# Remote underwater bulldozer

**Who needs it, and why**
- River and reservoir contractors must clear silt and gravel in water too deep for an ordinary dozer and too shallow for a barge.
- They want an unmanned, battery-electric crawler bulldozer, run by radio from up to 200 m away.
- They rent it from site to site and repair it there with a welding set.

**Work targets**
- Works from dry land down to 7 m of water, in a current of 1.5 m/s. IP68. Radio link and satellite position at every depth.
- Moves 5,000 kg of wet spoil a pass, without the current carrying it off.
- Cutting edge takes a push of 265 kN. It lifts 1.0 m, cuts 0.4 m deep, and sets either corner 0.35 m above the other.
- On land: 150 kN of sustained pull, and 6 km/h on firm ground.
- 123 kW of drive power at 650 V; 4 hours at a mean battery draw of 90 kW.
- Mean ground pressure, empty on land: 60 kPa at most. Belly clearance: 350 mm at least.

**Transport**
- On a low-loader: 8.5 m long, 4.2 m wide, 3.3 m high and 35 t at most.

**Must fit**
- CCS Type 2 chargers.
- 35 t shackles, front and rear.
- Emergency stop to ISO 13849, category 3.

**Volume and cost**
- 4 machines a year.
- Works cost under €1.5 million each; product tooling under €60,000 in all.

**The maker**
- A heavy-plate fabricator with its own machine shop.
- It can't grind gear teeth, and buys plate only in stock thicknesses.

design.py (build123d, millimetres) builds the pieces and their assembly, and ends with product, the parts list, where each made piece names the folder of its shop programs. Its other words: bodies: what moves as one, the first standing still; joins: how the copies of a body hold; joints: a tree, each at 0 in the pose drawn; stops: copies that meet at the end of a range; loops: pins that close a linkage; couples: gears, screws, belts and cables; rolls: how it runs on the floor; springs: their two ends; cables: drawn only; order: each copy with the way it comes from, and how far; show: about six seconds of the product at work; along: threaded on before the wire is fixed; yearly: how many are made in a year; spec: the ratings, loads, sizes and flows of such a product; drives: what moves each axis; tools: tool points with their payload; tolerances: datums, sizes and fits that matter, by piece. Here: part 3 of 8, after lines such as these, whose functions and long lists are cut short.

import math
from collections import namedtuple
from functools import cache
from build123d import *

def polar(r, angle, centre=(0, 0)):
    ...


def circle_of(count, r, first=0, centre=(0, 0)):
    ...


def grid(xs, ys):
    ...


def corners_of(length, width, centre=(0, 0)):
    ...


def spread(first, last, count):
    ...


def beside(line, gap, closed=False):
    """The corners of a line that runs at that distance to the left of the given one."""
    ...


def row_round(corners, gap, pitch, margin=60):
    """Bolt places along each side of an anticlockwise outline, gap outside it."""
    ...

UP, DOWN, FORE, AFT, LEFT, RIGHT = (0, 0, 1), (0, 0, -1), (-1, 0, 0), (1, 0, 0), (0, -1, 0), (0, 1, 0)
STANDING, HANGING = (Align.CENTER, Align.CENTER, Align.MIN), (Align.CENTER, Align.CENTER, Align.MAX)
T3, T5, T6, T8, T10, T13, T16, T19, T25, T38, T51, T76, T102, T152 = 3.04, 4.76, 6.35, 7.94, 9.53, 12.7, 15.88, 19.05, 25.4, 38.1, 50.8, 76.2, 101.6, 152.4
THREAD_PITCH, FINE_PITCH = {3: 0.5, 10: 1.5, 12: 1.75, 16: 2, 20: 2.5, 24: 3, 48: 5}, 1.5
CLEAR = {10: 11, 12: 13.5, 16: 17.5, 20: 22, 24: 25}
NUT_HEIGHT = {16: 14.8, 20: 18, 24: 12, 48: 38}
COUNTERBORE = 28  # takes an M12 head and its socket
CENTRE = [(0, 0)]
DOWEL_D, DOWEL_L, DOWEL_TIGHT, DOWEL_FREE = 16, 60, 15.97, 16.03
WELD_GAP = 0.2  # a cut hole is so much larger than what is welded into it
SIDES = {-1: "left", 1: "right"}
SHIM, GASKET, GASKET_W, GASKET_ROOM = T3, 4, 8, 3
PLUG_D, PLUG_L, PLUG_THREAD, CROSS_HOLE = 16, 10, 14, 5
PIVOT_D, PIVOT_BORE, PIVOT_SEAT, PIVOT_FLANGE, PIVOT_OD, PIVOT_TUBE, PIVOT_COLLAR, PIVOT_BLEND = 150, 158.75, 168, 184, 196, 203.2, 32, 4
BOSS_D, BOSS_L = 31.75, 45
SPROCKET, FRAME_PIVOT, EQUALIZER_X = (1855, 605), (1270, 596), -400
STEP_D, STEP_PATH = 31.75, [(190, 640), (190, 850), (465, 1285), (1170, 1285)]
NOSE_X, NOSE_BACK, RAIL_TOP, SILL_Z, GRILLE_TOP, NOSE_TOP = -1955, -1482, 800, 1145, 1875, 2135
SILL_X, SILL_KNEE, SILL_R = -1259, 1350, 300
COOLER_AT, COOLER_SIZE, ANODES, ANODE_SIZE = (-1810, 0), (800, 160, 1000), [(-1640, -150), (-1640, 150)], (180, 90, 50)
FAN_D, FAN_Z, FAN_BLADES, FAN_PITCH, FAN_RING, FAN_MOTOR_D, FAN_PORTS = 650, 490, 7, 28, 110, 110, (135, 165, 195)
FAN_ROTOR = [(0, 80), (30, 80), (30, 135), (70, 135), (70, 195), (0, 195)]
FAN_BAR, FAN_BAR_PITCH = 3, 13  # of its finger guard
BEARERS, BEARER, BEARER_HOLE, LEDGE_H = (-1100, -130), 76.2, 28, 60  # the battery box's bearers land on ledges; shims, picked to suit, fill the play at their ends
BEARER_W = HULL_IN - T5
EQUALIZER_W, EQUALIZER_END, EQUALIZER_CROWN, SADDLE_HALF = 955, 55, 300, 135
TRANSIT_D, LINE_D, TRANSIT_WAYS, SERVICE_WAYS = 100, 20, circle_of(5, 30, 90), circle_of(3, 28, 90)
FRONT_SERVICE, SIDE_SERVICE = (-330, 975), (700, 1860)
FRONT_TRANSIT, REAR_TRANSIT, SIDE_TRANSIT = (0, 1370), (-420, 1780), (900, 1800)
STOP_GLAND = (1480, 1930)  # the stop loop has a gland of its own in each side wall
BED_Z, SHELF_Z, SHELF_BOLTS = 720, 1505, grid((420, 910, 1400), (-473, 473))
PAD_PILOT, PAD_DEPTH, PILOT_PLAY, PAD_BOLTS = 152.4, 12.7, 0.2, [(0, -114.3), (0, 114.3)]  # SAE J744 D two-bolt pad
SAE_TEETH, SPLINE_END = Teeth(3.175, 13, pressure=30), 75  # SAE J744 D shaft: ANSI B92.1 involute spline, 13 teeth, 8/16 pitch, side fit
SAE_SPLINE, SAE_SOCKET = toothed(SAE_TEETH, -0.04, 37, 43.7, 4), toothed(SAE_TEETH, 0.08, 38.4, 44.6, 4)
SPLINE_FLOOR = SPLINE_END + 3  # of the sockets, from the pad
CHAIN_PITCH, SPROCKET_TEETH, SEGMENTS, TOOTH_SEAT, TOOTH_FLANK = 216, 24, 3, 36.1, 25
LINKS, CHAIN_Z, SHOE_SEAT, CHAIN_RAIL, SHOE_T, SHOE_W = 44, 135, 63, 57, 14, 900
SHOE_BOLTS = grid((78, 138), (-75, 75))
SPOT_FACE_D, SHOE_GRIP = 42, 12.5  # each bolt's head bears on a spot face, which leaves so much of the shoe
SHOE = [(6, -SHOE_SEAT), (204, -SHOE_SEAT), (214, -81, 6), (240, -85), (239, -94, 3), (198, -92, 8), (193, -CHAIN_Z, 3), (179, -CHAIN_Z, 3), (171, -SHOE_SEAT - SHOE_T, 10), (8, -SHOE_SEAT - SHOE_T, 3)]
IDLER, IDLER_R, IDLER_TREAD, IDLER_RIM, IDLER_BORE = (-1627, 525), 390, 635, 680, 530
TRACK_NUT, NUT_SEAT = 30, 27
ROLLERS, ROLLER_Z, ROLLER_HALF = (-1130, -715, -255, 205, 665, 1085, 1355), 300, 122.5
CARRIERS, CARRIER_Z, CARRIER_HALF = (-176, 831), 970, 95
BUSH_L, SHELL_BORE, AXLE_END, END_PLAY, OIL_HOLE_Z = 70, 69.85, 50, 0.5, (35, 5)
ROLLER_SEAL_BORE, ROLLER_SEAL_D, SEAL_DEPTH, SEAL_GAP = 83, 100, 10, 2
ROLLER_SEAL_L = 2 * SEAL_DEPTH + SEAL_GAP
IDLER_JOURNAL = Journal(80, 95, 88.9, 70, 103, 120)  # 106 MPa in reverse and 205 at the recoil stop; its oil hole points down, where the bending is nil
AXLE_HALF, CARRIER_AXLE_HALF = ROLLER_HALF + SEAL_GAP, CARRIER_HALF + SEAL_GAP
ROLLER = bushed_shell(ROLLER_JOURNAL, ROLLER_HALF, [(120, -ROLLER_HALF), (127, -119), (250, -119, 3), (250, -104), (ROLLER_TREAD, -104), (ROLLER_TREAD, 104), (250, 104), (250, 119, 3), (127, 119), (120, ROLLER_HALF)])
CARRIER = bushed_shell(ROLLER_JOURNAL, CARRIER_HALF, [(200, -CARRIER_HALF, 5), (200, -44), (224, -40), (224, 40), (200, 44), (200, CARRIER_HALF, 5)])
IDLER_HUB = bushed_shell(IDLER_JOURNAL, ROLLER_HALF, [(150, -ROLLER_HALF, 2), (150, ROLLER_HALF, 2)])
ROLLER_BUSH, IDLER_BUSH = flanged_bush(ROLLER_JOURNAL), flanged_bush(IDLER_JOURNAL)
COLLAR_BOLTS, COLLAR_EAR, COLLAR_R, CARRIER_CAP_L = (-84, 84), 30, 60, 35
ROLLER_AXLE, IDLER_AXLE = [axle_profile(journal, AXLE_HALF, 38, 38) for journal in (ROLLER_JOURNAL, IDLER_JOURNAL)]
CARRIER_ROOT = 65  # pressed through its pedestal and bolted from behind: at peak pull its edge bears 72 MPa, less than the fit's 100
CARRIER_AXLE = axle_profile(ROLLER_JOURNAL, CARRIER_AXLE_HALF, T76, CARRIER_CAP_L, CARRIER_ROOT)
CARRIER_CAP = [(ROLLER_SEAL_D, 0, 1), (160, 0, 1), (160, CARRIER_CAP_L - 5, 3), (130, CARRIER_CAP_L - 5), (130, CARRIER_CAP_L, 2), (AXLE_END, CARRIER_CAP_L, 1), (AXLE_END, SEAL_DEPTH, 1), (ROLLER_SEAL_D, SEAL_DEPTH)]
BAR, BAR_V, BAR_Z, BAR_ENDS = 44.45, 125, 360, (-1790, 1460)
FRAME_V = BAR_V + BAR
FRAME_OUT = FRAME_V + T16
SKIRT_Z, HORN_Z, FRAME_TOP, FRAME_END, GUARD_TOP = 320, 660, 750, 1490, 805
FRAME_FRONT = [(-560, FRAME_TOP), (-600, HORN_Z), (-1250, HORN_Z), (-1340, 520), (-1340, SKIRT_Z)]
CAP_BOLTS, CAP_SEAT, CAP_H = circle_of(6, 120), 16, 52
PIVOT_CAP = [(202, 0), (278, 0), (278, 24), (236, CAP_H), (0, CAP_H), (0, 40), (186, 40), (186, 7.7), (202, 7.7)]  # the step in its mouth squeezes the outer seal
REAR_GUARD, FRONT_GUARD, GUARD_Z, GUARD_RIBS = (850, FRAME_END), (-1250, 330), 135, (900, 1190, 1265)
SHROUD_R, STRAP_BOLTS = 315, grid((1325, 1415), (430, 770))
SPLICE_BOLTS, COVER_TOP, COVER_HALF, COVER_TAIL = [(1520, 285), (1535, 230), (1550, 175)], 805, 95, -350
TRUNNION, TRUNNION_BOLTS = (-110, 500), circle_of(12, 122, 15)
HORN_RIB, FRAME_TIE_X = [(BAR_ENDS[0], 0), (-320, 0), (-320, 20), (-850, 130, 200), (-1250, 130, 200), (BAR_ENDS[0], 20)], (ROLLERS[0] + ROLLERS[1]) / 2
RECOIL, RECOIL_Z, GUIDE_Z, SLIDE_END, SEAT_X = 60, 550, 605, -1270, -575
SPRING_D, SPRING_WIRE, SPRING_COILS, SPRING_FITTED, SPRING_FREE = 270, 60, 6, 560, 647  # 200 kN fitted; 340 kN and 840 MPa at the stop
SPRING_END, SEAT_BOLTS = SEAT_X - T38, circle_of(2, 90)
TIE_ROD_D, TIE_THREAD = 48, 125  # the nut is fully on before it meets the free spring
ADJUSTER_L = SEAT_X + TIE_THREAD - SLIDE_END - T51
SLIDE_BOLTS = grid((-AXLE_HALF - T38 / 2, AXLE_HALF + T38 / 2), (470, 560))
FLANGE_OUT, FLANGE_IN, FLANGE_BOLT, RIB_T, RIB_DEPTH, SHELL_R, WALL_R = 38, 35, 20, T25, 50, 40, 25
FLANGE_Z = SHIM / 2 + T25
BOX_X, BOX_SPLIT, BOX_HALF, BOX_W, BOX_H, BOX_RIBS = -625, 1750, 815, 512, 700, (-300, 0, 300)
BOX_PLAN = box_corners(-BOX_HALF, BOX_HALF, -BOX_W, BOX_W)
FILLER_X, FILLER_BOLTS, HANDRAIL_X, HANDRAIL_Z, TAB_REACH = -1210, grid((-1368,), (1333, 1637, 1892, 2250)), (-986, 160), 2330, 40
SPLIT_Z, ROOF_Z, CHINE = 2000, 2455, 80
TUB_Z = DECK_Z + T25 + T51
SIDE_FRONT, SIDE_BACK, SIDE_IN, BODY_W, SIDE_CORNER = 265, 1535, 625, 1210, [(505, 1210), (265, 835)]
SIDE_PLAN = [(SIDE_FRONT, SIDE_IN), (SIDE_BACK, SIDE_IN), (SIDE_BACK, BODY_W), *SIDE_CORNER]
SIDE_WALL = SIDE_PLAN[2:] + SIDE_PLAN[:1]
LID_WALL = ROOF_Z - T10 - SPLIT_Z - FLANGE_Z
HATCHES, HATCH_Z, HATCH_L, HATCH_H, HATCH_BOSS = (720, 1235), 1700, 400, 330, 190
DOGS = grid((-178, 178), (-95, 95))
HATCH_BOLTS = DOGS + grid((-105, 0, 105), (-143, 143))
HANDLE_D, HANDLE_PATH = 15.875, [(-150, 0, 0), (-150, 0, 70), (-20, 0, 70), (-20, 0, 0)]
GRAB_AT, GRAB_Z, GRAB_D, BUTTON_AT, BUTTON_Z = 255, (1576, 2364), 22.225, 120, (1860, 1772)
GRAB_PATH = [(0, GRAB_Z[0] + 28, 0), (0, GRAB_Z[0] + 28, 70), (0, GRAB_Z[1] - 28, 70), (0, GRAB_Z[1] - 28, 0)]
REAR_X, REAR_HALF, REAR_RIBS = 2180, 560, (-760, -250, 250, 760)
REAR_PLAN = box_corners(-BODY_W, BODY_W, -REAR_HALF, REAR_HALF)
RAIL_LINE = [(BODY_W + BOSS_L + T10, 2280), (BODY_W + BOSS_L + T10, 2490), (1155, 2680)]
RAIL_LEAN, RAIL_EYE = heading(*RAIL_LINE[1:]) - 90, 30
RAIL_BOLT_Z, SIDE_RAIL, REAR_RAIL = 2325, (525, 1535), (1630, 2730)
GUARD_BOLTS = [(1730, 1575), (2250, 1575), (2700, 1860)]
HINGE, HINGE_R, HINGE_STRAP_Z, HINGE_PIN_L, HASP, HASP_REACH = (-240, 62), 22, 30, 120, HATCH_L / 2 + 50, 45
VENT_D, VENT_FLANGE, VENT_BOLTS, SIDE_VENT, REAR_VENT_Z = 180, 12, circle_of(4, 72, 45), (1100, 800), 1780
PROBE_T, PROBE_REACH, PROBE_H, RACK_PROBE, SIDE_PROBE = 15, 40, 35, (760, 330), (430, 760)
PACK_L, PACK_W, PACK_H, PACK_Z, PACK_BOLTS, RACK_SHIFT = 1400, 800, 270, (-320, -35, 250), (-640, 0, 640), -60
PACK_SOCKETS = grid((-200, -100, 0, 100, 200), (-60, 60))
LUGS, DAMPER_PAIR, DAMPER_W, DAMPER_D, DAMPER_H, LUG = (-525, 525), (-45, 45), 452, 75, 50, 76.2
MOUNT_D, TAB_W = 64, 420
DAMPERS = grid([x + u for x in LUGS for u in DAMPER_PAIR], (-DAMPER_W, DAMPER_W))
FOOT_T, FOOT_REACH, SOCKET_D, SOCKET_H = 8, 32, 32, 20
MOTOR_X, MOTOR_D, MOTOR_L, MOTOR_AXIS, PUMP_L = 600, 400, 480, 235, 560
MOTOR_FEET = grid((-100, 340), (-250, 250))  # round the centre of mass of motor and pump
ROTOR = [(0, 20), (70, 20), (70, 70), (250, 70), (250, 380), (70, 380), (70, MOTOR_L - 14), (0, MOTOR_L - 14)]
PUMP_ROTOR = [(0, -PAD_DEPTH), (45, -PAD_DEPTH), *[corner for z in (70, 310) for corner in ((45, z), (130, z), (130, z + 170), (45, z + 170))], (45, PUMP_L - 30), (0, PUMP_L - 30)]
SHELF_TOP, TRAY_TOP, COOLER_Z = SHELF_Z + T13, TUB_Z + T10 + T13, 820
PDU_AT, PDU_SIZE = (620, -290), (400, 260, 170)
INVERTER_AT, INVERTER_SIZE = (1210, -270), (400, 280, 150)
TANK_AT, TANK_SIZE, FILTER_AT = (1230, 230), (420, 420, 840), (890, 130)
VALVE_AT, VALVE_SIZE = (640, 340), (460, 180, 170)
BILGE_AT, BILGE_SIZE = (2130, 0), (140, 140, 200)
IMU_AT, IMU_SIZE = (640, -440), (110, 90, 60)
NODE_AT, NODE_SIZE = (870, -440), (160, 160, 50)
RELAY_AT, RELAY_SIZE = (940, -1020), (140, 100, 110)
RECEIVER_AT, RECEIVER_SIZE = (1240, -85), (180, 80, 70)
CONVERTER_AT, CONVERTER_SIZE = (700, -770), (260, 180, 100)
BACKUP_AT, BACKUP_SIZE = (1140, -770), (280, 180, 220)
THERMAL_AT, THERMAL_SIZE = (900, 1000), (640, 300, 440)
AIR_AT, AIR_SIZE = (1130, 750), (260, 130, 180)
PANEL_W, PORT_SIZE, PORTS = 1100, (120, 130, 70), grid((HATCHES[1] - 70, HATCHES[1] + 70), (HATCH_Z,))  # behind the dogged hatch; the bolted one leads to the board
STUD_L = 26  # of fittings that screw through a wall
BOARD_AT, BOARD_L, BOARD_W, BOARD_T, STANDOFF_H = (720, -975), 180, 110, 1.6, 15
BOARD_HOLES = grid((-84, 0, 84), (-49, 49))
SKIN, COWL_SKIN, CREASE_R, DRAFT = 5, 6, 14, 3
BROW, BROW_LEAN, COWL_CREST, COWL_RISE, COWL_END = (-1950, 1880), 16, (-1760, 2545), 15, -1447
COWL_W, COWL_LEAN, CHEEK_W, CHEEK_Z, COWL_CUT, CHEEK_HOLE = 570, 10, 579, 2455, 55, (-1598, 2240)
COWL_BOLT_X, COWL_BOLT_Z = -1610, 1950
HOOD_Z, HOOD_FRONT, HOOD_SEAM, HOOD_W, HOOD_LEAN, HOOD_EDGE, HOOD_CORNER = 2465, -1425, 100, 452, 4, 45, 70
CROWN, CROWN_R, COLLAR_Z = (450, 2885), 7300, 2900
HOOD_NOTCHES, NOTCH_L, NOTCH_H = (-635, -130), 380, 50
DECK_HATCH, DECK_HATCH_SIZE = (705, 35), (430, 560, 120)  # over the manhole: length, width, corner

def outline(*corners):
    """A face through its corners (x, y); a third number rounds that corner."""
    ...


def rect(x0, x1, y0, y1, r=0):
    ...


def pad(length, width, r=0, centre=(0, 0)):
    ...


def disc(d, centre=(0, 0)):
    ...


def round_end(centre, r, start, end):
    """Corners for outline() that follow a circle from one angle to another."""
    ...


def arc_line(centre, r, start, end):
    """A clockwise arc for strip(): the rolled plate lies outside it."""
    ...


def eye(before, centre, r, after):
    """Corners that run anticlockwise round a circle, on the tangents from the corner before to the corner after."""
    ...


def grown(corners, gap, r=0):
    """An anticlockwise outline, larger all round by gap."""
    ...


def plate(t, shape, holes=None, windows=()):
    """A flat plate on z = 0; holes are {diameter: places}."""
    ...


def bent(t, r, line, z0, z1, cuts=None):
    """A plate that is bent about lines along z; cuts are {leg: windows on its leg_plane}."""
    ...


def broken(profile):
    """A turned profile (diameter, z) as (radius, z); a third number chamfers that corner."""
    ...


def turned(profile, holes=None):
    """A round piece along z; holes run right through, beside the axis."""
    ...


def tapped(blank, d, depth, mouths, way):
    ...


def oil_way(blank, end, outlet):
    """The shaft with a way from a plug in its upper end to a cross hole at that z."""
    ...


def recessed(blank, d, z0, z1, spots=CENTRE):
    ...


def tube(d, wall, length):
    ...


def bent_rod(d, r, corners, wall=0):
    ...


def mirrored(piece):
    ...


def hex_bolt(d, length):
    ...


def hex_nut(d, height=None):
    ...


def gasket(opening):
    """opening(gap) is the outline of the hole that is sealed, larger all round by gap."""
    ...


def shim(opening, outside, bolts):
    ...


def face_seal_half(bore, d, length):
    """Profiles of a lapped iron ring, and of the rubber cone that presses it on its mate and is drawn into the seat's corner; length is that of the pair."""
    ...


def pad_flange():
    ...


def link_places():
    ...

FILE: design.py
def make_track_chain():
    with BuildPart() as link:
        extrude(Pos(0, 0, 50) * rect(46, CHAIN_PITCH - 46, -SHOE_SEAT, CHAIN_RAIL), amount=50)
        extrude(Pos(0, 0, 50) * outline((46, CHAIN_RAIL), (8, CHAIN_RAIL), (-42, 16), (-42, -16), (-14, -42), (46, -SHOE_SEAT)), amount=24)
        extrude(Pos(CHAIN_PITCH, 0, 76) * outline((-46, CHAIN_RAIL), (-8, CHAIN_RAIL), (42, 16), (42, -16), (14, -42), (-46, -SHOE_SEAT)), amount=24)
        for x, z in SHOE_BOLTS[1::2]:
            extrude(rect(x - 20, x + 20, -NUT_SEAT, 22), amount=110, mode=Mode.SUBTRACT)
            seat = Plane.XZ.offset(NUT_SEAT)
            extrude(seat * disc(CLEAR[20], (x, z)), amount=40, mode=Mode.SUBTRACT)
            extrude(seat * (pad(TRACK_NUT, TRACK_NUT, 0, (x, z)) - disc(20, (x, z))), amount=-NUT_HEIGHT[20])  # the square nut is drawn as one with its link
        mirror(about=Plane.XY)
        Cylinder(36, 100)  # bushing
        Cylinder(23, 212)  # pin
    with BuildPart() as chain:
        with Locations(*link_places()):
            add(link.part)
    return chain.part


def make_track_shoe():
    with BuildPart() as shoe:
        extrude(outline(*SHOE), amount=SHOE_W / 2, both=True)
        with BuildSketch(Plane.YZ):  # draft on the ends
            add(outline((-SHOE_SEAT, -SHOE_W / 2), (-SHOE_SEAT, SHOE_W / 2), (-CHAIN_Z, SHOE_W / 2 - 3), (-CHAIN_Z, 3 - SHOE_W / 2)))
        extrude(amount=2 * CHAIN_PITCH, mode=Mode.INTERSECT)
        with BuildSketch(Plane.XZ.offset(SHOE_SEAT)):
            with Locations(*SHOE_BOLTS):
                Circle(CLEAR[20] / 2)
        extrude(amount=SHOE_T, mode=Mode.SUBTRACT)
        with BuildSketch(Plane.XZ.offset(SHOE_SEAT + SHOE_GRIP)):
            with Locations(*SHOE_BOLTS):
                Circle(SPOT_FACE_D / 2)
        extrude(amount=SHOE_T - SHOE_GRIP, mode=Mode.SUBTRACT)
    return shoe.part


def make_track_roller():
    return turned(ROLLER)


def make_carrier_roller():
    return turned(CARRIER)


def make_roller_bush():
    return turned(ROLLER_BUSH)


def make_roller_seal_ring():
    return turned(face_seal_half(ROLLER_SEAL_BORE, ROLLER_SEAL_D, ROLLER_SEAL_L)[0])


def make_roller_seal():
    return turned(face_seal_half(ROLLER_SEAL_BORE, ROLLER_SEAL_D, ROLLER_SEAL_L)[1])


def make_roller_axle():
    return oil_way(turned(ROLLER_AXLE), ROLLER_AXLE[-1][1], OIL_HOLE_Z[0])


def make_carrier_axle():
    return tapped(oil_way(turned(CARRIER_AXLE), CARRIER_AXLE[-1][1], OIL_HOLE_Z[1]), 20, 36, [(0, 0, CARRIER_AXLE[0][1])], UP)


def make_carrier_cap():
    return turned(CARRIER_CAP)


def make_roller_collar():
    top, ear = BAR_Z - ROLLER_Z, COLLAR_BOLTS[1] + 20
    half = [(COLLAR_R, -COLLAR_R, 50), (COLLAR_R, top - COLLAR_EAR), (ear, top - COLLAR_EAR), (ear, top)]
    with BuildPart() as collar:
        add(plate(T38, outline(*half, *[(-x, *rest) for x, *rest in half[::-1]]), {AXLE_END: CENTRE}))
        Cylinder(ROLLER_SEAL_D / 2, SEAL_DEPTH, align=STANDING, mode=Mode.SUBTRACT)
        with Locations(*[Plane(origin=(x, top, T38 / 2), z_dir=RIGHT) for x in COLLAR_BOLTS]):
            Hole(CLEAR[20] / 2)
    return collar.part


def make_carrier_pedestal():
    foot = FRAME_TOP - CARRIER_Z
    return recessed(plate(T76, outline(*eye((110, foot), (0, 0), 70, (-110, foot))), {CARRIER_ROOT: CENTRE}), ROLLER_SEAL_D, T76 - SEAL_DEPTH, T76)


def make_idler_hub():
    return turned(IDLER_HUB)


def make_idler_axle():
    return oil_way(turned(IDLER_AXLE), IDLER_AXLE[-1][1], OIL_HOLE_Z[0])


def make_idler_bush():
    return turned(IDLER_BUSH)


def make_idler_seal():
    return turned(face_seal_half(IDLER_JOURNAL.seal_bore, IDLER_JOURNAL.seal, ROLLER_SEAL_L)[1])


def make_idler_seal_ring():
    return turned(face_seal_half(IDLER_JOURNAL.seal_bore, IDLER_JOURNAL.seal, ROLLER_SEAL_L)[0])


def make_idler_web():
    return plate(T38, disc(IDLER_BORE - WELD_GAP), {150 + WELD_GAP: CENTRE})


def make_idler_rim():
    return plate(T76, disc(IDLER_RIM), {IDLER_BORE: CENTRE})


def make_idler_tread():
    return plate(T51, disc(IDLER_TREAD), {IDLER_BORE: CENTRE})


def make_idler_slide():
    block = plate(T38, rect(IDLER[0] - 95, SLIDE_END, BAR_Z + BAR + 0.25, GUIDE_Z - 0.75, 10), {IDLER_JOURNAL.end: [IDLER]})
    block = recessed(block, IDLER_JOURNAL.seal, T38 - SEAL_DEPTH, T38, [IDLER])
    return tapped(block, 20, 36, [(SLIDE_END, z, T38 / 2) for _, z in SLIDE_BOLTS[:2]], FORE)


def make_left_idler_slide():
    return mirrored(make_idler_slide())


def make_idler_crosshead():
    return plate(T51, rect(-162, 162, 435, GUIDE_Z - 5, 10), {CLEAR[20]: SLIDE_BOLTS, 24: [(0, RECOIL_Z)]})


def make_track_adjuster():
    seat = SPRING_END - SPRING_FITTED - SLIDE_END - T51
    end = seat + SPRING_FITTED - RECOIL
    return turned([(0, -32), (24, -32), (24, 0), (80, 0), (80, seat - 30), (SPRING_D, seat - 30), (SPRING_D, seat), (130, seat), (130, end, 5),
                   (TIE_ROD_D, end), (TIE_ROD_D, ADJUSTER_L, 2), (0, ADJUSTER_L)])


def make_spring_plate():
    return plate(T38, disc(SPRING_D), {TIE_ROD_D + 1: CENTRE, 16: SEAT_BOLTS})


def make_recoil_spring():
    return tube(SPRING_D, SPRING_WIRE, SPRING_FITTED)


def make_roller_rail():
    return plate(BAR, rect(*BAR_ENDS, BAR_V, FRAME_V), {20: [(x + u, AXLE_HALF + T38 / 2) for x in ROLLERS for u in COLLAR_BOLTS]})


def make_idler_guide():
    return plate(BAR, rect(-1740, -1170, -BAR / 2, BAR / 2))


def make_slide_liner():
    return plate(T6, rect(-1760, -1350, BAR_Z + BAR + 12, GUIDE_Z - 12, 10))

def make_track_frame_outer():
    shape = outline(*FRAME_FRONT, (FRAME_END, SKIRT_Z), (FRAME_END, GUARD_TOP), (1230, GUARD_TOP), (1170, FRAME_TOP))
    return plate(T16, shape, {PIVOT_OD + WELD_GAP: [FRAME_PIVOT], 20: STRAP_BOLTS, 12: [(FRAME_PIVOT[0] + u, FRAME_PIVOT[1] + v) for u, v in CAP_BOLTS]})


def make_track_frame_inner():
    shape = outline(*FRAME_FRONT, (1455, SKIRT_Z), (1455, 400), (1395, 520), (1395, FRAME_TOP))
    grease_gun = (SLIDE_END + T51 + 25, RECOIL_Z)
    return plate(T16, shape, {PIVOT_OD + WELD_GAP: [FRAME_PIVOT], 90: [grease_gun]}, [pad(80, 130, 10, (EQUALIZER_X, FRAME_PIVOT[1]))])


def make_equalizer_seat():
    return plate(T51, pad(180, 240, 15), windows=[pad(T51 + 16, 2 * EQUALIZER_END + 1.5, 5)])


def make_idler_horn():
    return plate(T16, outline(*FRAME_FRONT[2:], (BAR_ENDS[0], SKIRT_Z), (BAR_ENDS[0], 600), (-1745, HORN_Z), (-1565, HORN_Z), (-1420, 715, 20), (-1345, 715, 8), (-1345, HORN_Z, 8)))


def make_horn_rib():
    return plate(T51, outline(*HORN_RIB))


def make_frame_tie():
    return plate(T38, pad(160, 2 * BAR_V))


def make_track_frame_top():
    return plate(T16, rect(FRAME_FRONT[0][0], 1390, -FRAME_V, FRAME_V))


def make_track_frame_bulkhead():
    return plate(T19, rect(-FRAME_V, FRAME_V, 435, FRAME_TOP - T16))


def make_spring_seat():
    return plate(T38, rect(-FRAME_V, FRAME_V, BAR_Z + BAR, 700), {95: [(0, RECOIL_Z)], CLEAR[16]: [(v, RECOIL_Z) for v, _ in SEAT_BOLTS]})


def make_spring_cover():
    half = [(FRAME_OUT, HORN_Z), (FRAME_OUT, 725), (COVER_HALF, COVER_TOP)]
    return bent(T8, 20, half + [(-v, z) for v, z in half[::-1]], FRAME_FRONT[2][0], FRAME_FRONT[1][0])


def make_cover_slope():
    return plate(T8, rect(0, math.dist(*cover_slope()), -COVER_HALF, COVER_HALF))


def cover_slope():
    return (FRAME_FRONT[1][0], COVER_TOP - T8), (COVER_TAIL, FRAME_TOP)


def roller_guard(x0, x1):
    notches = [pad(150, 110, 40, (x, SKIRT_Z)) for x in ROLLERS if x0 < x < x1]
    return plate(T16, outline((x0, SKIRT_Z), (x0 + 25, GUARD_Z, 20), (x1, GUARD_Z), (x1, SKIRT_Z)), windows=notches)


def make_rear_roller_guard():
    return roller_guard(*REAR_GUARD)


def make_front_roller_guard():
    return roller_guard(*FRONT_GUARD)


def make_guard_rib():
    return plate(T16, outline((0, GUARD_Z + 15), (12, GUARD_Z + 15), (40, SKIRT_Z), (0, SKIRT_Z + 20)))


def make_guard_flange():
    return plate(T13, rect(REAR_GUARD[0] + 40, REAR_GUARD[1], 0, 35))


def make_guard_splice():
    return plate(T16, rect(FRAME_END - 25, FRAME_END + 90, GUARD_Z + 15, SKIRT_Z - 5, 8), {16: SPLICE_BOLTS})


def make_sprocket_guard():
    shape = outline((FRAME_END, GUARD_Z), (1700, 150), (1900, 220), (1900, 960), (1660, 940), (FRAME_END, GUARD_TOP))
    return plate(T16, shape, {2 * SHROUD_R + 10: [SPROCKET], CLEAR[16]: SPLICE_BOLTS})


def make_guard_strap():
    (x, z), r = FRAME_PIVOT, PIVOT_CAP[1][0] / 2 + 5
    shape = outline((x + 20, 395, 15), (FRAME_END + 25, 395), (FRAME_END + 25, GUARD_TOP), (x + 20, GUARD_TOP, 15), (x - 20, z + r + 20), (x - 20, z + r),
                    *round_end(FRAME_PIVOT, r, 90, -90), (x - 20, z - r), (x - 20, z - r - 20))
    return plate(T16, shape, {CLEAR[20]: STRAP_BOLTS})


def make_hub_shroud():
    return bent(T10, 0, arc_line((0, 0), SHROUD_R + 5, 275, 85), 0, 65)


def make_pivot_cap():
    return recessed(turned(PIVOT_CAP, {CLEAR[12]: CAP_BOLTS, PLUG_D: CENTRE}), COUNTERBORE, CAP_SEAT, CAP_H, CAP_BOLTS)


def make_trunnion_pad():
    return plate(T38, pad(340, 300, 50), {20: TRUNNION_BOLTS})


# ---------------------------------------------------------------- sealed housings and battery

def flange_bolts(plan):
    return row_round(plan, FLANGE_BOLT, 208, 64)


def lid_opening(plan):
    return lambda gap: grown(plan, gap - T13, 25 + gap)


def flange_shim(plan):
    return shim(lid_opening(plan), grown(plan, FLANGE_OUT, 30), flange_bolts(plan))


def flange(plan, hole, rack=None):
    """The ring round a housing; in a battery's tub it has tabs for the rack's mounts."""
    spots = [] if rack is None else [(x + rack, y) for x, y in DAMPERS]
    with BuildSketch() as room:
        add(grown(plan, -FLANGE_IN if hole in THREAD_PITCH else -T13, 25))
        for x, s in grid(LUGS, SIDES) if spots else ():
            add(pad(190, 240, 20, (x + rack, s * (TAB_W + 120))), mode=Mode.SUBTRACT)
    return plate(T25, grown(plan, FLANGE_OUT, 30), {hole: flange_bolts(plan) + spots}, [room.sketch])


def arch(half, height, inset=0, chine=0):
    """Half of a housing's cross-section, from its flange, anticlockwise."""
    shoulder = [(half, height - chine), (half - chine, height)] if chine else [(half, height)]
    line = beside([(half, FLANGE_Z), *shoulder, *[(-x, y) for x, y in shoulder[::-1]], (-half, FLANGE_Z)], inset)
    r = (WALL_R if chine else SHELL_R) + T10 - inset
    return [line[0], *[(*p, max(r, 20)) for p in line[1:-1]], line[-1]]


def arch_rib(half, height, chine=0):
    return plate(RIB_T, outline(*arch(half, height, T10, chine), *arch(half, height, T10 + RIB_DEPTH, chine)[::-1]))


def make_box_shell():
    return bent(T10, SHELL_R, [(BOX_W, FLANGE_Z), (BOX_W, BOX_H), (0, BOX_H)], T13 - BOX_HALF, BOX_HALF - T13)


def make_box_end():
    return plate(T13, outline(*arch(BOX_W, BOX_H)))


def make_box_transit_end():
    return plate(T13, outline(*arch(BOX_W, BOX_H)), {TRANSIT_D: [(0, BOX_SPLIT - FRONT_TRANSIT[1])]})


def make_box_rib():
    return arch_rib(BOX_W, BOX_H)


def make_box_tub_flange():
    return flange(BOX_PLAN, 12, RACK_SHIFT)


def make_box_lid_flange():
    return flange(BOX_PLAN, CLEAR[12])


def make_box_gasket():
    return gasket(lid_opening(BOX_PLAN))


def make_box_shim():
    return flange_shim(BOX_PLAN)


def make_box_bearer():
    length = 2 * BEARER_W
    return tapped(tapped(plate(length, pad(T51, BEARER)), 24, 42, [(0, 0, 0)], UP), 24, 42, [(0, 0, length)], DOWN)


def make_bearer_ledge():
    return plate(T38, pad(120, LEDGE_H))


def make_bearer_shim():
    return plate(T5, pad(T51, BEARER), {CLEAR[24]: CENTRE})


def make_filler_plate():
    front = BOX_X - BOX_HALF + 5
    shape = outline((FILLER_X, SILL_Z + 8), (FILLER_X, 2390), (front, 2390), (front, NOSE_TOP - 5), (NOSE_BACK + 6, NOSE_TOP - 5), (NOSE_BACK + 6, SILL_KNEE + 3, SILL_R), (SILL_X + 2, SILL_Z + 8))
    return plate(T6, shape, {CLEAR[12]: FILLER_BOLTS})


def make_filler_strip():
    return plate(T13, rect(NOSE_BACK + 8, FILLER_X, BOX_SPLIT - FLANGE_Z, BOX_SPLIT + FLANGE_Z))


def make_rail_tab():
    return plate(T13, rect(-24, TAB_REACH + 5, -24, 24, 12), {CLEAR[12]: CENTRE})


def make_handrail():
    return tube(STEP_D, 3, HANDRAIL_X[1] - HANDRAIL_X[0] - 2 * TAB_REACH - 10)


def make_grab_rail():
    return bent_rod(GRAB_D, 45, GRAB_PATH)


def side_tub_wall(buttons):
    openings = [hatch_opening(0, (SIDE_BACK - x, HATCH_Z)) for x in HATCHES]
    chine = outline((-1, TUB_Z - 1), (CHINE + 1, TUB_Z - 1), (-1, TUB_Z + CHINE + 1))
    cuts = {0: [chine, *openings], 1: [disc(CLEAR[24], (BUTTON_AT, z)) for z in buttons]}
    return bent(T10, WALL_R, SIDE_WALL, TUB_Z, SPLIT_Z - FLANGE_Z, cuts)


def make_left_tub_wall():
    return mirrored(side_tub_wall(BUTTON_Z))


def make_right_tub_wall():
    return side_tub_wall(BUTTON_Z[:1])  # with a second stop button


def make_tub_inner_wall():
    top = SPLIT_Z - FLANGE_Z
    return plate(T10, outline((SIDE_FRONT + T10, TUB_Z), (SIDE_BACK - CHINE, TUB_Z), (SIDE_BACK, TUB_Z + CHINE), (SIDE_BACK, top), (SIDE_FRONT + T10, top)), {TRANSIT_D: [SIDE_TRANSIT, SIDE_SERVICE], CLEAR[24]: [STOP_GLAND]})


def make_tub_back():
    line = [(SIDE_BACK - 180, TUB_Z), (SIDE_BACK - CHINE, TUB_Z), (SIDE_BACK, TUB_Z + CHINE), (SIDE_BACK, SPLIT_Z - FLANGE_Z)]
    return bent(T10, WALL_R, line, SIDE_IN + T10, BODY_W - T10)


def make_tub_floor():
    front, back, side_end, *bends = beside(SIDE_PLAN, T10, closed=True)
    return plate(T10, outline(front, (SIDE_BACK - 180, back[1]), (SIDE_BACK - 180, side_end[1]), *[(*p, WALL_R + 1) for p in bends]))


def make_housing_foot():
    return plate(T51, disc(T102), {20: CENTRE})


def make_side_tub_flange():
    return flange(SIDE_PLAN, 12)


def make_side_lid_flange():
    return flange(SIDE_PLAN, CLEAR[12])


def make_side_gasket():
    return gasket(lid_opening(SIDE_PLAN))


def make_side_shim():
    return flange_shim(SIDE_PLAN)


def make_lid_outer_wall():
    return bent(T10, WALL_R, SIDE_WALL, -LID_WALL / 2, LID_WALL / 2)


def make_lid_inner_wall():
    return bent(T10, WALL_R, [(SIDE_FRONT + T10, SIDE_IN), (SIDE_BACK, SIDE_IN), (SIDE_BACK, BODY_W - T10)], -LID_WALL / 2, LID_WALL / 2)


def make_side_roof():
    return plate(T10, outline(*[(*p, (WALL_R + T10) * (k not in (0, 2))) for k, p in enumerate(SIDE_PLAN)]), {TRANSIT_D: [SIDE_VENT]})


def hatch_opening(gap, centre=(0, 0)):
    return pad(HATCH_L - 90 + 2 * gap, HATCH_H - 90 + 2 * gap, 30 + gap, centre)


def make_hatch_coaming():
    return plate(T25, pad(HATCH_L, HATCH_H, 55), {12: HATCH_BOLTS}, [hatch_opening(0)])


def make_hatch_gasket():
    return gasket(hatch_opening)


def make_hatch_shim():
    return shim(hatch_opening, pad(HATCH_L, HATCH_H, 55), HATCH_BOLTS)


def make_bolted_hatch():
    return plate(T13, pad(HATCH_L, HATCH_H, 55), {CLEAR[12]: HATCH_BOLTS})


def make_dogged_hatch():
    return plate(T19, pad(HATCH_L + 10, HATCH_H, 55), {CLEAR[12]: DOGS})


def make_dog_block():
    return plate(35, pad(T38, 63.5), {CLEAR[12]: CENTRE})


def make_hasp_eye():
    return plate(T10, outline(*eye((-HASP_REACH, -24), (0, 0), 20, (-HASP_REACH, 24))), {14: CENTRE})


def make_hinge_lug():
    return plate(T13, outline(*eye((28, -HINGE[1]), (0, 0), HINGE_R, (-28, -HINGE[1]))), {DOWEL_TIGHT: CENTRE})


def make_hinge_strap():
    leaf = T25 + SHIM + T19 - HINGE[1]
    shape = outline((20, leaf), (80, leaf), (80, leaf + 12), (40, HINGE_R), *round_end((0, 0), HINGE_R, 90, 300))
    return plate(T13, shape, {DOWEL_D + 0.5: CENTRE})


def make_hinge_pin():
    return turned([(0, 0), (DOWEL_D, 0, 1.6), (DOWEL_D, HINGE_PIN_L, 1.6), (0, HINGE_PIN_L)])


def make_hatch_handle():
    return bent_rod(HANDLE_D, 28, HANDLE_PATH)


def make_hatch_dog():
    with BuildPart() as dog:
        add(turned([(0, -75), (12, -75), (12, 0), (28, 0), (28, 10), (20, 14), (20, 52, 3), (0, 52)]))
        with Locations(Pos(0, 0, 40) * Rot(0, 0, 30) * Rot(90, 0, 0), Pos(0, 0, 40) * Rot(0, 0, 120) * Rot(90, 0, 0)):
            Cylinder(6, 120)
    return dog.part


def make_rear_lid_shell():
    return bent(T10, SHELL_R, [(REAR_HALF, FLANGE_Z), (REAR_HALF, ROOF_Z - SPLIT_Z), (0, ROOF_Z - SPLIT_Z)], T13 - BODY_W, BODY_W - T13)


def rear_tub_shell(cuts):
    depth = SPLIT_Z - TUB_Z
    return bent(T10, WALL_R, [(REAR_HALF, FLANGE_Z), (REAR_HALF, depth - CHINE), (REAR_HALF - CHINE, depth), (0, depth)], T13 - BODY_W, BODY_W - T13, cuts)


def make_rear_tub_back_shell():
    return rear_tub_shell({0: [disc(TRANSIT_D, (SPLIT_Z - FLANGE_Z - REAR_VENT_Z, 0))]})


def make_rear_tub_front_shell():
    return rear_tub_shell({0: [disc(TRANSIT_D, (SPLIT_Z - FLANGE_Z - REAR_TRANSIT[1], -REAR_TRANSIT[0]))]})


def make_rear_lid_end():
    return plate(T13, outline(*arch(REAR_HALF, ROOF_Z - SPLIT_Z)))


def make_rear_tub_end():
    return plate(T13, outline(*arch(REAR_HALF, SPLIT_Z - TUB_Z, chine=CHINE)))


def make_rear_lid_rib():
    return arch_rib(REAR_HALF, ROOF_Z - SPLIT_Z)


def make_rear_tub_rib():
    return arch_rib(REAR_HALF, SPLIT_Z - TUB_Z, CHINE)


def make_rear_tub_flange():
    return flange(REAR_PLAN, 12, RACK_SHIFT)


def make_rear_lid_flange():
    return flange(REAR_PLAN, CLEAR[12])


def make_rear_gasket():
    return gasket(lid_opening(REAR_PLAN))


def make_rear_shim():
    return flange_shim(REAR_PLAN)


def top_rail(ends, rake):
    """A rail along a housing's top edge, with a hand hole; its rear end is cut back by the rake."""
    half, top = (ends[1] - ends[0]) / 2, math.dist(*RAIL_LINE[1:])
    legs = [outline((-1, 70 - half), (130, 175 - half, 20), (130, half - 175, 20), (-1, half - 70)), *[disc(CLEAR[12], (RAIL_BOLT_Z - RAIL_LINE[0][1], s * (half - 40))) for s in SIDES]]
    slope = [outline((20, -half), (20, -half - 5), (top + 1, -half - 5), (top + 1, 50 - half)), outline((20, half), (top + 1, half - rake), (top + 1, half + 5), (20, half + 5)),
             outline((65, 260 - half, 12), (170, 170 - half, 12), (170, half - rake - 130, 12), (65, half - rake - 30, 12)),
             disc(RAIL_EYE, (150, 100 - half)), disc(RAIL_EYE, (140, half - rake - 20))]
    return bent(T10, WALL_R, RAIL_LINE, -half, half, {0: legs, 1: slope})


def make_side_top_rail():
    return top_rail(SIDE_RAIL, 70)


def make_top_rail_bar():
    return tube(STEP_D, 3, SIDE_RAIL[1] - SIDE_RAIL[0] - 60)


def make_right_rear_rail():
    return top_rail(REAR_RAIL, 210)


def make_left_rear_rail():
    return mirrored(make_right_rear_rail())


def make_corner_guard():
    shape = outline((1640, 1625), (1640, 1490), (1700, 1430), (2700, 1430), (2800, 1525), (2800, 1915, 10), (2680, 1915, 10), (2550, 1640, 20))
    return plate(T13, shape, {CLEAR[12]: GUARD_BOLTS})


def make_battery_pack():
    with BuildPart() as pack:
        extrude(pad(PACK_L, PACK_W, 25), amount=PACK_H / 2, both=True)
        with Locations(*[(x, 0, PACK_H / 2) for x in spread(-450, 450, 3)]):
            Box(380, PACK_W - 120, 10, mode=Mode.SUBTRACT)
        with BuildSketch(Plane.YZ.offset(PACK_L / 2)):
            with Locations(*PACK_SOCKETS):
                Circle(SOCKET_D / 2)
        extrude(amount=SOCKET_H)
    shape = pack.part
    for s in SIDES:
        shape = tapped(shape, 16, 30, [(x, s * PACK_W / 2, 0) for x in PACK_BOLTS], (0, -s, 0))
    return shape


def make_rack_side():
    windows = [pad(340, 170, 50, (x, z)) for x in (-240, 240) for z in PACK_Z]
    return plate(T10, rect(-PACK_L / 2, PACK_L / 2, PACK_Z[0] - 120, PACK_Z[2] + 120, 30), {CLEAR[16]: grid(PACK_BOLTS, PACK_Z)}, windows)


def make_rack_lug():
    with BuildPart() as lug:
        extrude(outline((0, 0), (LUG, 0), (LUG, T13), (T13, T13), (T13, LUG), (0, LUG)), amount=90, both=True)
        extrude([Plane.XZ * disc(CLEAR[12], (DAMPER_W - PACK_W / 2 - T10, z)) for z in DAMPER_PAIR], amount=-T13, mode=Mode.SUBTRACT)
    return lug.part


def make_rack_mount():
    """A steel cup closes over the rubber and its core, and stops the core in every direction."""
    return turned([(0, -24), (12, -24), (12, 0), (MOUNT_D, 0), (MOUNT_D, DAMPER_H - 6, 6), (36, DAMPER_H - 6), (36, DAMPER_H), (12, DAMPER_H), (12, DAMPER_H - 16), (0, DAMPER_H - 16)])


def make_vent_pad():
    return plate(T25, disc(VENT_D), {TRANSIT_D: CENTRE, 12: VENT_BOLTS})


def make_vent_valve():
    return turned([(0, 0), (VENT_D, 0), (VENT_D, VENT_FLANGE, 1), (90, VENT_FLANGE), (90, 26), (104, 26), (104, 40, 4), (16, 40), (16, 50, 2), (0, 50)], {CLEAR[12]: VENT_BOLTS})


def make_leak_probe():
    with BuildPart() as probe:
        add(plate(PROBE_T, rect(-18, PROBE_REACH + 18, -18, 18, 10), {CLEAR[12]: CENTRE}))
        with Locations((PROBE_REACH, 0, PROBE_H)):
            Cylinder(12, PROBE_H + BOSS_L - 3, align=HANGING)
    return probe.part


def make_damper():
    return turned([(0, -37), (12, -37), (12, 0), (DAMPER_D, 0), (DAMPER_D, DAMPER_H), (12, DAMPER_H), (12, DAMPER_H - 16), (0, DAMPER_H - 16)])


# ---------------------------------------------------------------- machinery and electrics

def feet(size, centre=(0, 0)):
    return corners_of(size[0] + FOOT_REACH + 4, size[1] - 36, centre)


def sockets(size, count, rows=1):
    """Places of the sockets on top of a unit."""
    return grid(spread(30 - size[0] / 2, size[0] / 2 - 30, count) if count > 1 else (0,), spread(-60, 60, rows) if rows > 1 else (0,))


def cased(size, plugs=(), fins=0, r=12):
    """A bought unit's case on its foot plate, with sockets on top and cooling grooves in its sides."""
    length, width, height = size
    with BuildPart() as case:
        add(plate(FOOT_T, pad(length + 2 * FOOT_REACH, width, 8), {CLEAR[12]: feet(size)}))
        extrude(pad(length, width, r), amount=height)
        if fins:
            with Locations(*[(x, y, height / 2) for x, y in grid(spread(35 - length / 2, length / 2 - 35, fins), (-width / 2, width / 2))]):
                Box(length / fins / 2, 24, height - 50, mode=Mode.SUBTRACT)
        if plugs:
            with Locations(*[(*p, height) for p in plugs]):
                Cylinder(SOCKET_D / 2, SOCKET_H, align=STANDING)
    return case.part


def room_for(rotor):
    return turned([(max(2 * r, 0), z) for r, z in beside(broken(rotor), -0.05, closed=True)])


def make_electric_motor():
    axis = Plane.YZ.offset(-MOTOR_L / 2).shift_origin((-MOTOR_L / 2, 0, MOTOR_AXIS))
    ribs = [corner for z in spread(60, 400, 6) for corner in ((MOTOR_D, z), (MOTOR_D - 24, z), (MOTOR_D - 24, z + 20), (MOTOR_D, z + 20))]
    with BuildPart() as motor:
        with Locations(axis):
            add(turned([(0, 0), (MOTOR_D, 0, 20), *ribs, (MOTOR_D, MOTOR_L, 10), (PAD_PILOT, MOTOR_L), (PAD_PILOT, MOTOR_L - 14), (0, MOTOR_L - 14)]))
            add(room_for(ROTOR), mode=Mode.SUBTRACT)
        add(plate(T13, rect(-215, 380, -280, 280, 20), {CLEAR[12]: MOTOR_FEET}))
        Box(400, 220, 90, align=STANDING)
        with Locations((60, 0, MOTOR_AXIS + 170)):  # terminal box
            Box(200, 120, 60, align=STANDING)
    return tapped(motor.part, 20, 30, [(MOTOR_L / 2, y, MOTOR_AXIS) for _, y in PAD_BOLTS], FORE)


def make_motor_rotor():
    with BuildPart() as rotor:
        add(turned(ROTOR))
        extrude(Pos(0, 0, MOTOR_L) * outline(*SAE_SOCKET), amount=-SPLINE_FLOOR, mode=Mode.SUBTRACT)
    return rotor.part


def make_pump_rotor():
    with BuildPart() as rotor:
        add(turned(PUMP_ROTOR))
        extrude(outline(*SAE_SPLINE), amount=-SPLINE_END)
    return rotor.part


def make_main_pump():
    with BuildPart() as pump:
        add(turned([(0, -PAD_DEPTH), (PAD_PILOT, -PAD_DEPTH), (PAD_PILOT, 0), (150, 0), (150, PUMP_L, 10), (0, PUMP_L)]))
        add(pad_flange())
        for z in (50, 290):
            extrude(Pos(0, 0, z) * pad(250, 176, 35), amount=210)
        add(room_for(PUMP_ROTOR), mode=Mode.SUBTRACT)
    return pump.part


def make_distribution_unit():
    return cased(PDU_SIZE, sockets(PDU_SIZE, 6, 2) + CENTRE)


def make_inverter():
    return cased(INVERTER_SIZE, sockets(INVERTER_SIZE, 3, 2), fins=12)


def make_oil_tank():
    with BuildPart() as tank:
        add(cased(TANK_SIZE, r=40))
        x, y = FILTER_AT[0] - TANK_AT[0], FILTER_AT[1] - TANK_AT[1]
        extrude(Pos(0, y, TANK_SIZE[2] - 110) * rect(x, 0, -40, 40), amount=80)
        with Locations((x, y, TANK_SIZE[2] - 220)):  # filter and filler, on a neck that brings them under the manhole
            add(turned([(0, 0), (140, 0, 10), (140, 200), (90, 200), (90, 225, 3), (0, 225)]))
    return tank.part


def make_valve_block():
    return cased(VALVE_SIZE, sockets(VALVE_SIZE, 6, 2) + CENTRE, fins=5)


def make_bilge_pump():
    return cased(BILGE_SIZE, sockets(BILGE_SIZE, 2), r=60)


def make_attitude_sensor():
    return cased(IMU_SIZE, CENTRE)


def make_sensor_node():
    return cased(NODE_SIZE, sockets(NODE_SIZE, 3, 2))


def make_safety_relay():
    return cased(RELAY_SIZE, sockets(RELAY_SIZE, 3))


def make_stop_receiver():
    return cased(RECEIVER_SIZE, sockets(RECEIVER_SIZE, 4))


def make_converter():
    return cased(CONVERTER_SIZE, sockets(CONVERTER_SIZE, 2), fins=9)


def make_backup_battery():
    return cased(BACKUP_SIZE, sockets(BACKUP_SIZE, 2))


def make_thermal_unit():
    return cased(THERMAL_SIZE, CENTRE)


def make_air_compressor():
    return cased(AIR_SIZE, sockets(AIR_SIZE, 2), fins=8, r=30)


def fan_place():
    """On the cooler's back."""
    return frame((0, -COOLER_SIZE[1] / 2, FAN_Z), AFT, LEFT)


def make_oil_cooler():
    with BuildSketch() as guard:
        with GridLocations(0, FAN_BAR_PITCH, 1, FAN_D // FAN_BAR_PITCH + 1):
            Rectangle(2 * FAN_D, FAN_BAR)
        Circle(FAN_D / 2 + 12, mode=Mode.INTERSECT)
    bars = extrude(guard.sketch, amount=FAN_BAR)
    with BuildPart() as cooler:
        add(cased(COOLER_SIZE, fins=20))
        with Locations(fan_place()):
            add(tube(FAN_D + 36, 10, FAN_RING))
            with Locations((0, 0, FAN_RING - 10)):
                Box(60, FAN_D + 24, 10, align=STANDING)
                add(bars)
                Cylinder(FAN_MOTOR_D / 2, 115, align=STANDING)
            add(room_for(FAN_ROTOR), mode=Mode.SUBTRACT)
    return cooler.part


def make_cooler_fan():
    with BuildPart() as fan:
        add(turned(FAN_ROTOR))
        with Locations((0, 0, FAN_RING / 2)):
            Cylinder(90, 70)
            with PolarLocations(FAN_D / 4 + 20, FAN_BLADES):
                Box(FAN_D / 2 - 50, 120, 5, rotation=(FAN_PITCH, 0, 0))
    return fan.part


def make_anode():
    return cased(ANODE_SIZE, r=30)


def make_charge_inlet():
    with BuildPart() as inlet:  # mates with an IEC 62196-3 FF plug
        add(cased(PORT_SIZE, r=30))
        extrude([Pos(0, 0, PORT_SIZE[2]) * face for face in (disc(58, (24, 0)), pad(36, 66, 17, (-28, 0)))], amount=-35, mode=Mode.SUBTRACT)
    return inlet.part


def make_service_plug():
    return cased(PORT_SIZE, CENTRE)


def button_box(head):
    with BuildPart() as box:
        extrude(pad(80, 80, 8), amount=62)
        add(turned([(0, -STUD_L), (24, -STUD_L), (24, 74), (head, 74), (head, 88, 4), (0, 88)]))
        with Locations(*[(x, y, 62) for x, y in corners_of(60, 60)]):
            Cylinder(4, 6)
    return box.part


def make_stop_button():
    return button_box(40)


def make_start_button():
    return button_box(34)


def make_button_nut():
    return hex_nut(24)


def screw_in(d, length):
    with BuildPart() as fitting:
        add(hex_bolt(20, STUD_L))
        Cylinder(d / 2, length, align=STANDING)
    return fitting.part


def make_depth_sensor():
    return screw_in(26, 80)


def make_relief_valve():
    return screw_in(28, 45)


def make_bilge_outlet():
    return screw_in(26, 55)


def make_machinery_shelf():
    holes = {12: feet(PDU_SIZE, PDU_AT) + feet(INVERTER_SIZE, INVERTER_AT) + feet(TANK_SIZE, TANK_AT) + feet(VALVE_SIZE, VALVE_AT) + feet(RECEIVER_SIZE, RECEIVER_AT),
             CLEAR[12]: SHELF_BOLTS}
    return plate(T13, rect(340, 1480, -495, 495, 30), holes, [rect(385, 940, -130, 190, 30), pad(440, 170, 20, VALVE_AT), pad(300, 200, 40, TANK_AT)])


def make_electrics_tray():
    tray = plate(T13, rect(520, 1340, -1160, -665, 20), {12: feet(CONVERTER_SIZE, CONVERTER_AT) + feet(BACKUP_SIZE, BACKUP_AT) + feet(RELAY_SIZE, RELAY_AT)})
    return tapped(tray, 3, 8, [(BOARD_AT[0] + x, BOARD_AT[1] + y, T13) for x, y in BOARD_HOLES], DOWN)


def make_thermal_tray():
    return plate(T13, rect(520, 1340, 665, 1160, 20), {12: feet(THERMAL_SIZE, THERMAL_AT) + feet(AIR_SIZE, AIR_AT)})


def make_port_panel():
    shape = rect(HATCHES[1] - 145, HATCHES[1] + 145, TRAY_TOP, HATCH_Z + 105)
    return plate(T13, shape, {12: [(x + v, z + u) for x, z in PORTS for u, v in feet(PORT_SIZE)], 90: PORTS})


def make_controller_board():
    return plate(BOARD_T, pad(BOARD_L, BOARD_W), {3.2: BOARD_HOLES})


def make_standoff():
    with BuildPart() as standoff:
        extrude(outline(*circle_of(6, 3.17)), amount=STANDOFF_H)
        Cylinder(1.5, 6, align=HANGING)
        with Locations((0, 0, STANDOFF_H)):
            Cylinder(1.5, 7, align=HANGING, mode=Mode.SUBTRACT)
    return standoff.part


def make_board_screw():
    return turned([(0, -6), (3, -6), (3, 0), (5.6, 0), (5.6, 2.4, 0.8), (0, 2.4)])


# ---------------------------------------------------------------- fairings and mast

def brow(z, inset=0):
    """The point of the cowl's front at that height, so far inside it."""
    lean = math.radians(BROW_LEAN)
    return (BROW[0] + (z - BROW[1]) * math.tan(lean) + inset / math.cos(lean), z)


def cowl_top(x, inset=0):
    rise = math.radians(COWL_RISE)
    return (x, COWL_CREST[1] + (x - COWL_CREST[0]) * math.tan(rise) - inset / math.cos(rise))


def cowl_bolts(inset):
    """Each bolt's point and the way it faces."""
    return [(polar(-inset, angle, point), angle) for point, angle in ((brow(COWL_BOLT_Z), 180 - BROW_LEAN), (cowl_top(COWL_BOLT_X), 90 + COWL_RISE))]


def crown_bolts(xs, inset):
    angles = [math.degrees(math.acos((x - CROWN[0]) / CROWN_R)) for x in xs]
    return [(polar(CROWN_R - inset, angle, (CROWN[0], CROWN[1] - CROWN_R)), angle) for angle in angles]

def leaning(point, way, lean):
    """A face through the point that looks that way in plan and leans in at its top."""
    flat, rise = polar(1, lean)
    return Plane(origin=point, z_dir=(*polar(flat, way), rise))


def cut_back(blank, faces, inset):
    with BuildPart() as form:
        add(blank)
        for face in faces:
            split(bisect_by=face.offset(-inset), keep=Keep.BOTTOM)
    return form.part


def off_the_trim(edges, foot, open_at):
    return [edge for edge in edges if edge.center().Z > foot + 0.1 and all(abs(edge.center().X - x) > 0.1 for x in open_at)]


def carved(blank, faces, inset, r, foot, open_at):
    """A form: the blank cut back to the faces less the inset, with all edges rounded but those of its foot and open ends."""
    form = cut_back(blank, faces, inset)
    return form.fillet(r - inset, off_the_trim(form.edges(), foot, open_at))


def blended(form, r):
    """With its hollow creases rounded."""
    def hollow(edge):
        a, b = [face.normal_at(edge @ 0.5) for face in meeting[edge]]
        return a.get_angle(b) > 2 and form.is_inside(edge @ 0.5 + (a - b).normalized() / 2)

    meeting = {}
    for face in form.faces():
        for edge in face.edges():
            meeting.setdefault(edge, []).append(face)
    return form.fillet(r, [edge for edge, faces in meeting.items() if len(faces) == 2 and hollow(edge)])


def block(x0, x1, half, z0, z1):
    return Solid.make_box(x1 - x0, 2 * half, z1 - z0, Plane(origin=(x0, -half, z0)))


def cowl_form(inset, foot):
    end = COWL_END + 50 + inset
    blank = block(BROW[0] - 100, end, CHEEK_W + 60, foot, 2800)
    crest = [leaning(at(BROW, 0), 180, BROW_LEAN), leaning(at(COWL_CREST, 0), 180, 90 - COWL_RISE), *[leaning((0, s * COWL_W, BROW[1]), s * 90, COWL_LEAN) for s in SIDES]]
    cheeks = [leaning(at(brow(NOSE_TOP, 110), 0), 180, BROW_LEAN + 4), Plane.XY.offset(CHEEK_Z), *[leaning((0, s * CHEEK_W, NOSE_TOP), s * 90, DRAFT) for s in SIDES]]
    step = [leaning(at(brow(NOSE_TOP, COWL_CUT - COWL_SKIN), 0), 180, BROW_LEAN), Plane.XY.offset(NOSE_TOP + 3 + COWL_SKIN), *[leaning((0, s * (CHEEK_W + 40), NOSE_TOP), s * 90, DRAFT) for s in SIDES]]
    with BuildPart() as form:
        for faces, r in ((crest, 80), (cheeks, 75), (step, 22)):
            add(carved(blank, faces, inset, r, foot, [end]))
    return blended(form.solid(), CREASE_R + inset)


def crown_blank(x0, x1, inset, foot):
    with BuildPart() as blank:
        with BuildSketch(Plane.XZ):
            add(rect(x0, x1, foot, CROWN[1] + 50))
            add(disc(2 * (CROWN_R - inset), (CROWN[0], CROWN[1] - CROWN_R)), mode=Mode.INTERSECT)
        extrude(amount=BODY_W, both=True)
    return blank.part


def hood_flanks():
    return [leaning((0, s * HOOD_W, HOOD_Z), s * 90, HOOD_LEAN) for s in SIDES]


def front_hood_form(inset, foot):
    ends = (HOOD_FRONT - 30 - inset, HOOD_SEAM + 30 + inset)
    with BuildPart() as form:
        add(carved(crown_blank(*ends, inset, foot), hood_flanks(), inset, HOOD_EDGE, foot, ends))
        for x in HOOD_NOTCHES:  # they let the water in and out
            top = HOOD_Z + NOTCH_H + SKIN - inset
            half = NOTCH_L / 2 - NOTCH_H + (SKIN - inset) * math.tan(math.pi / 8)
            rib = outline((x - half - top + foot, foot), (x + half + top - foot, foot), (x + half, top, 25 - inset), (x - half, top, 25 - inset))
            extrude(Plane.XZ * rib, amount=HOOD_W + 30 + inset, both=True)
    return blended(form.solid(), CREASE_R + inset)


def deck_opening(gap):
    length, width, r = DECK_HATCH_SIZE
    return pad(length + 2 * gap, width + 2 * gap, r + gap)
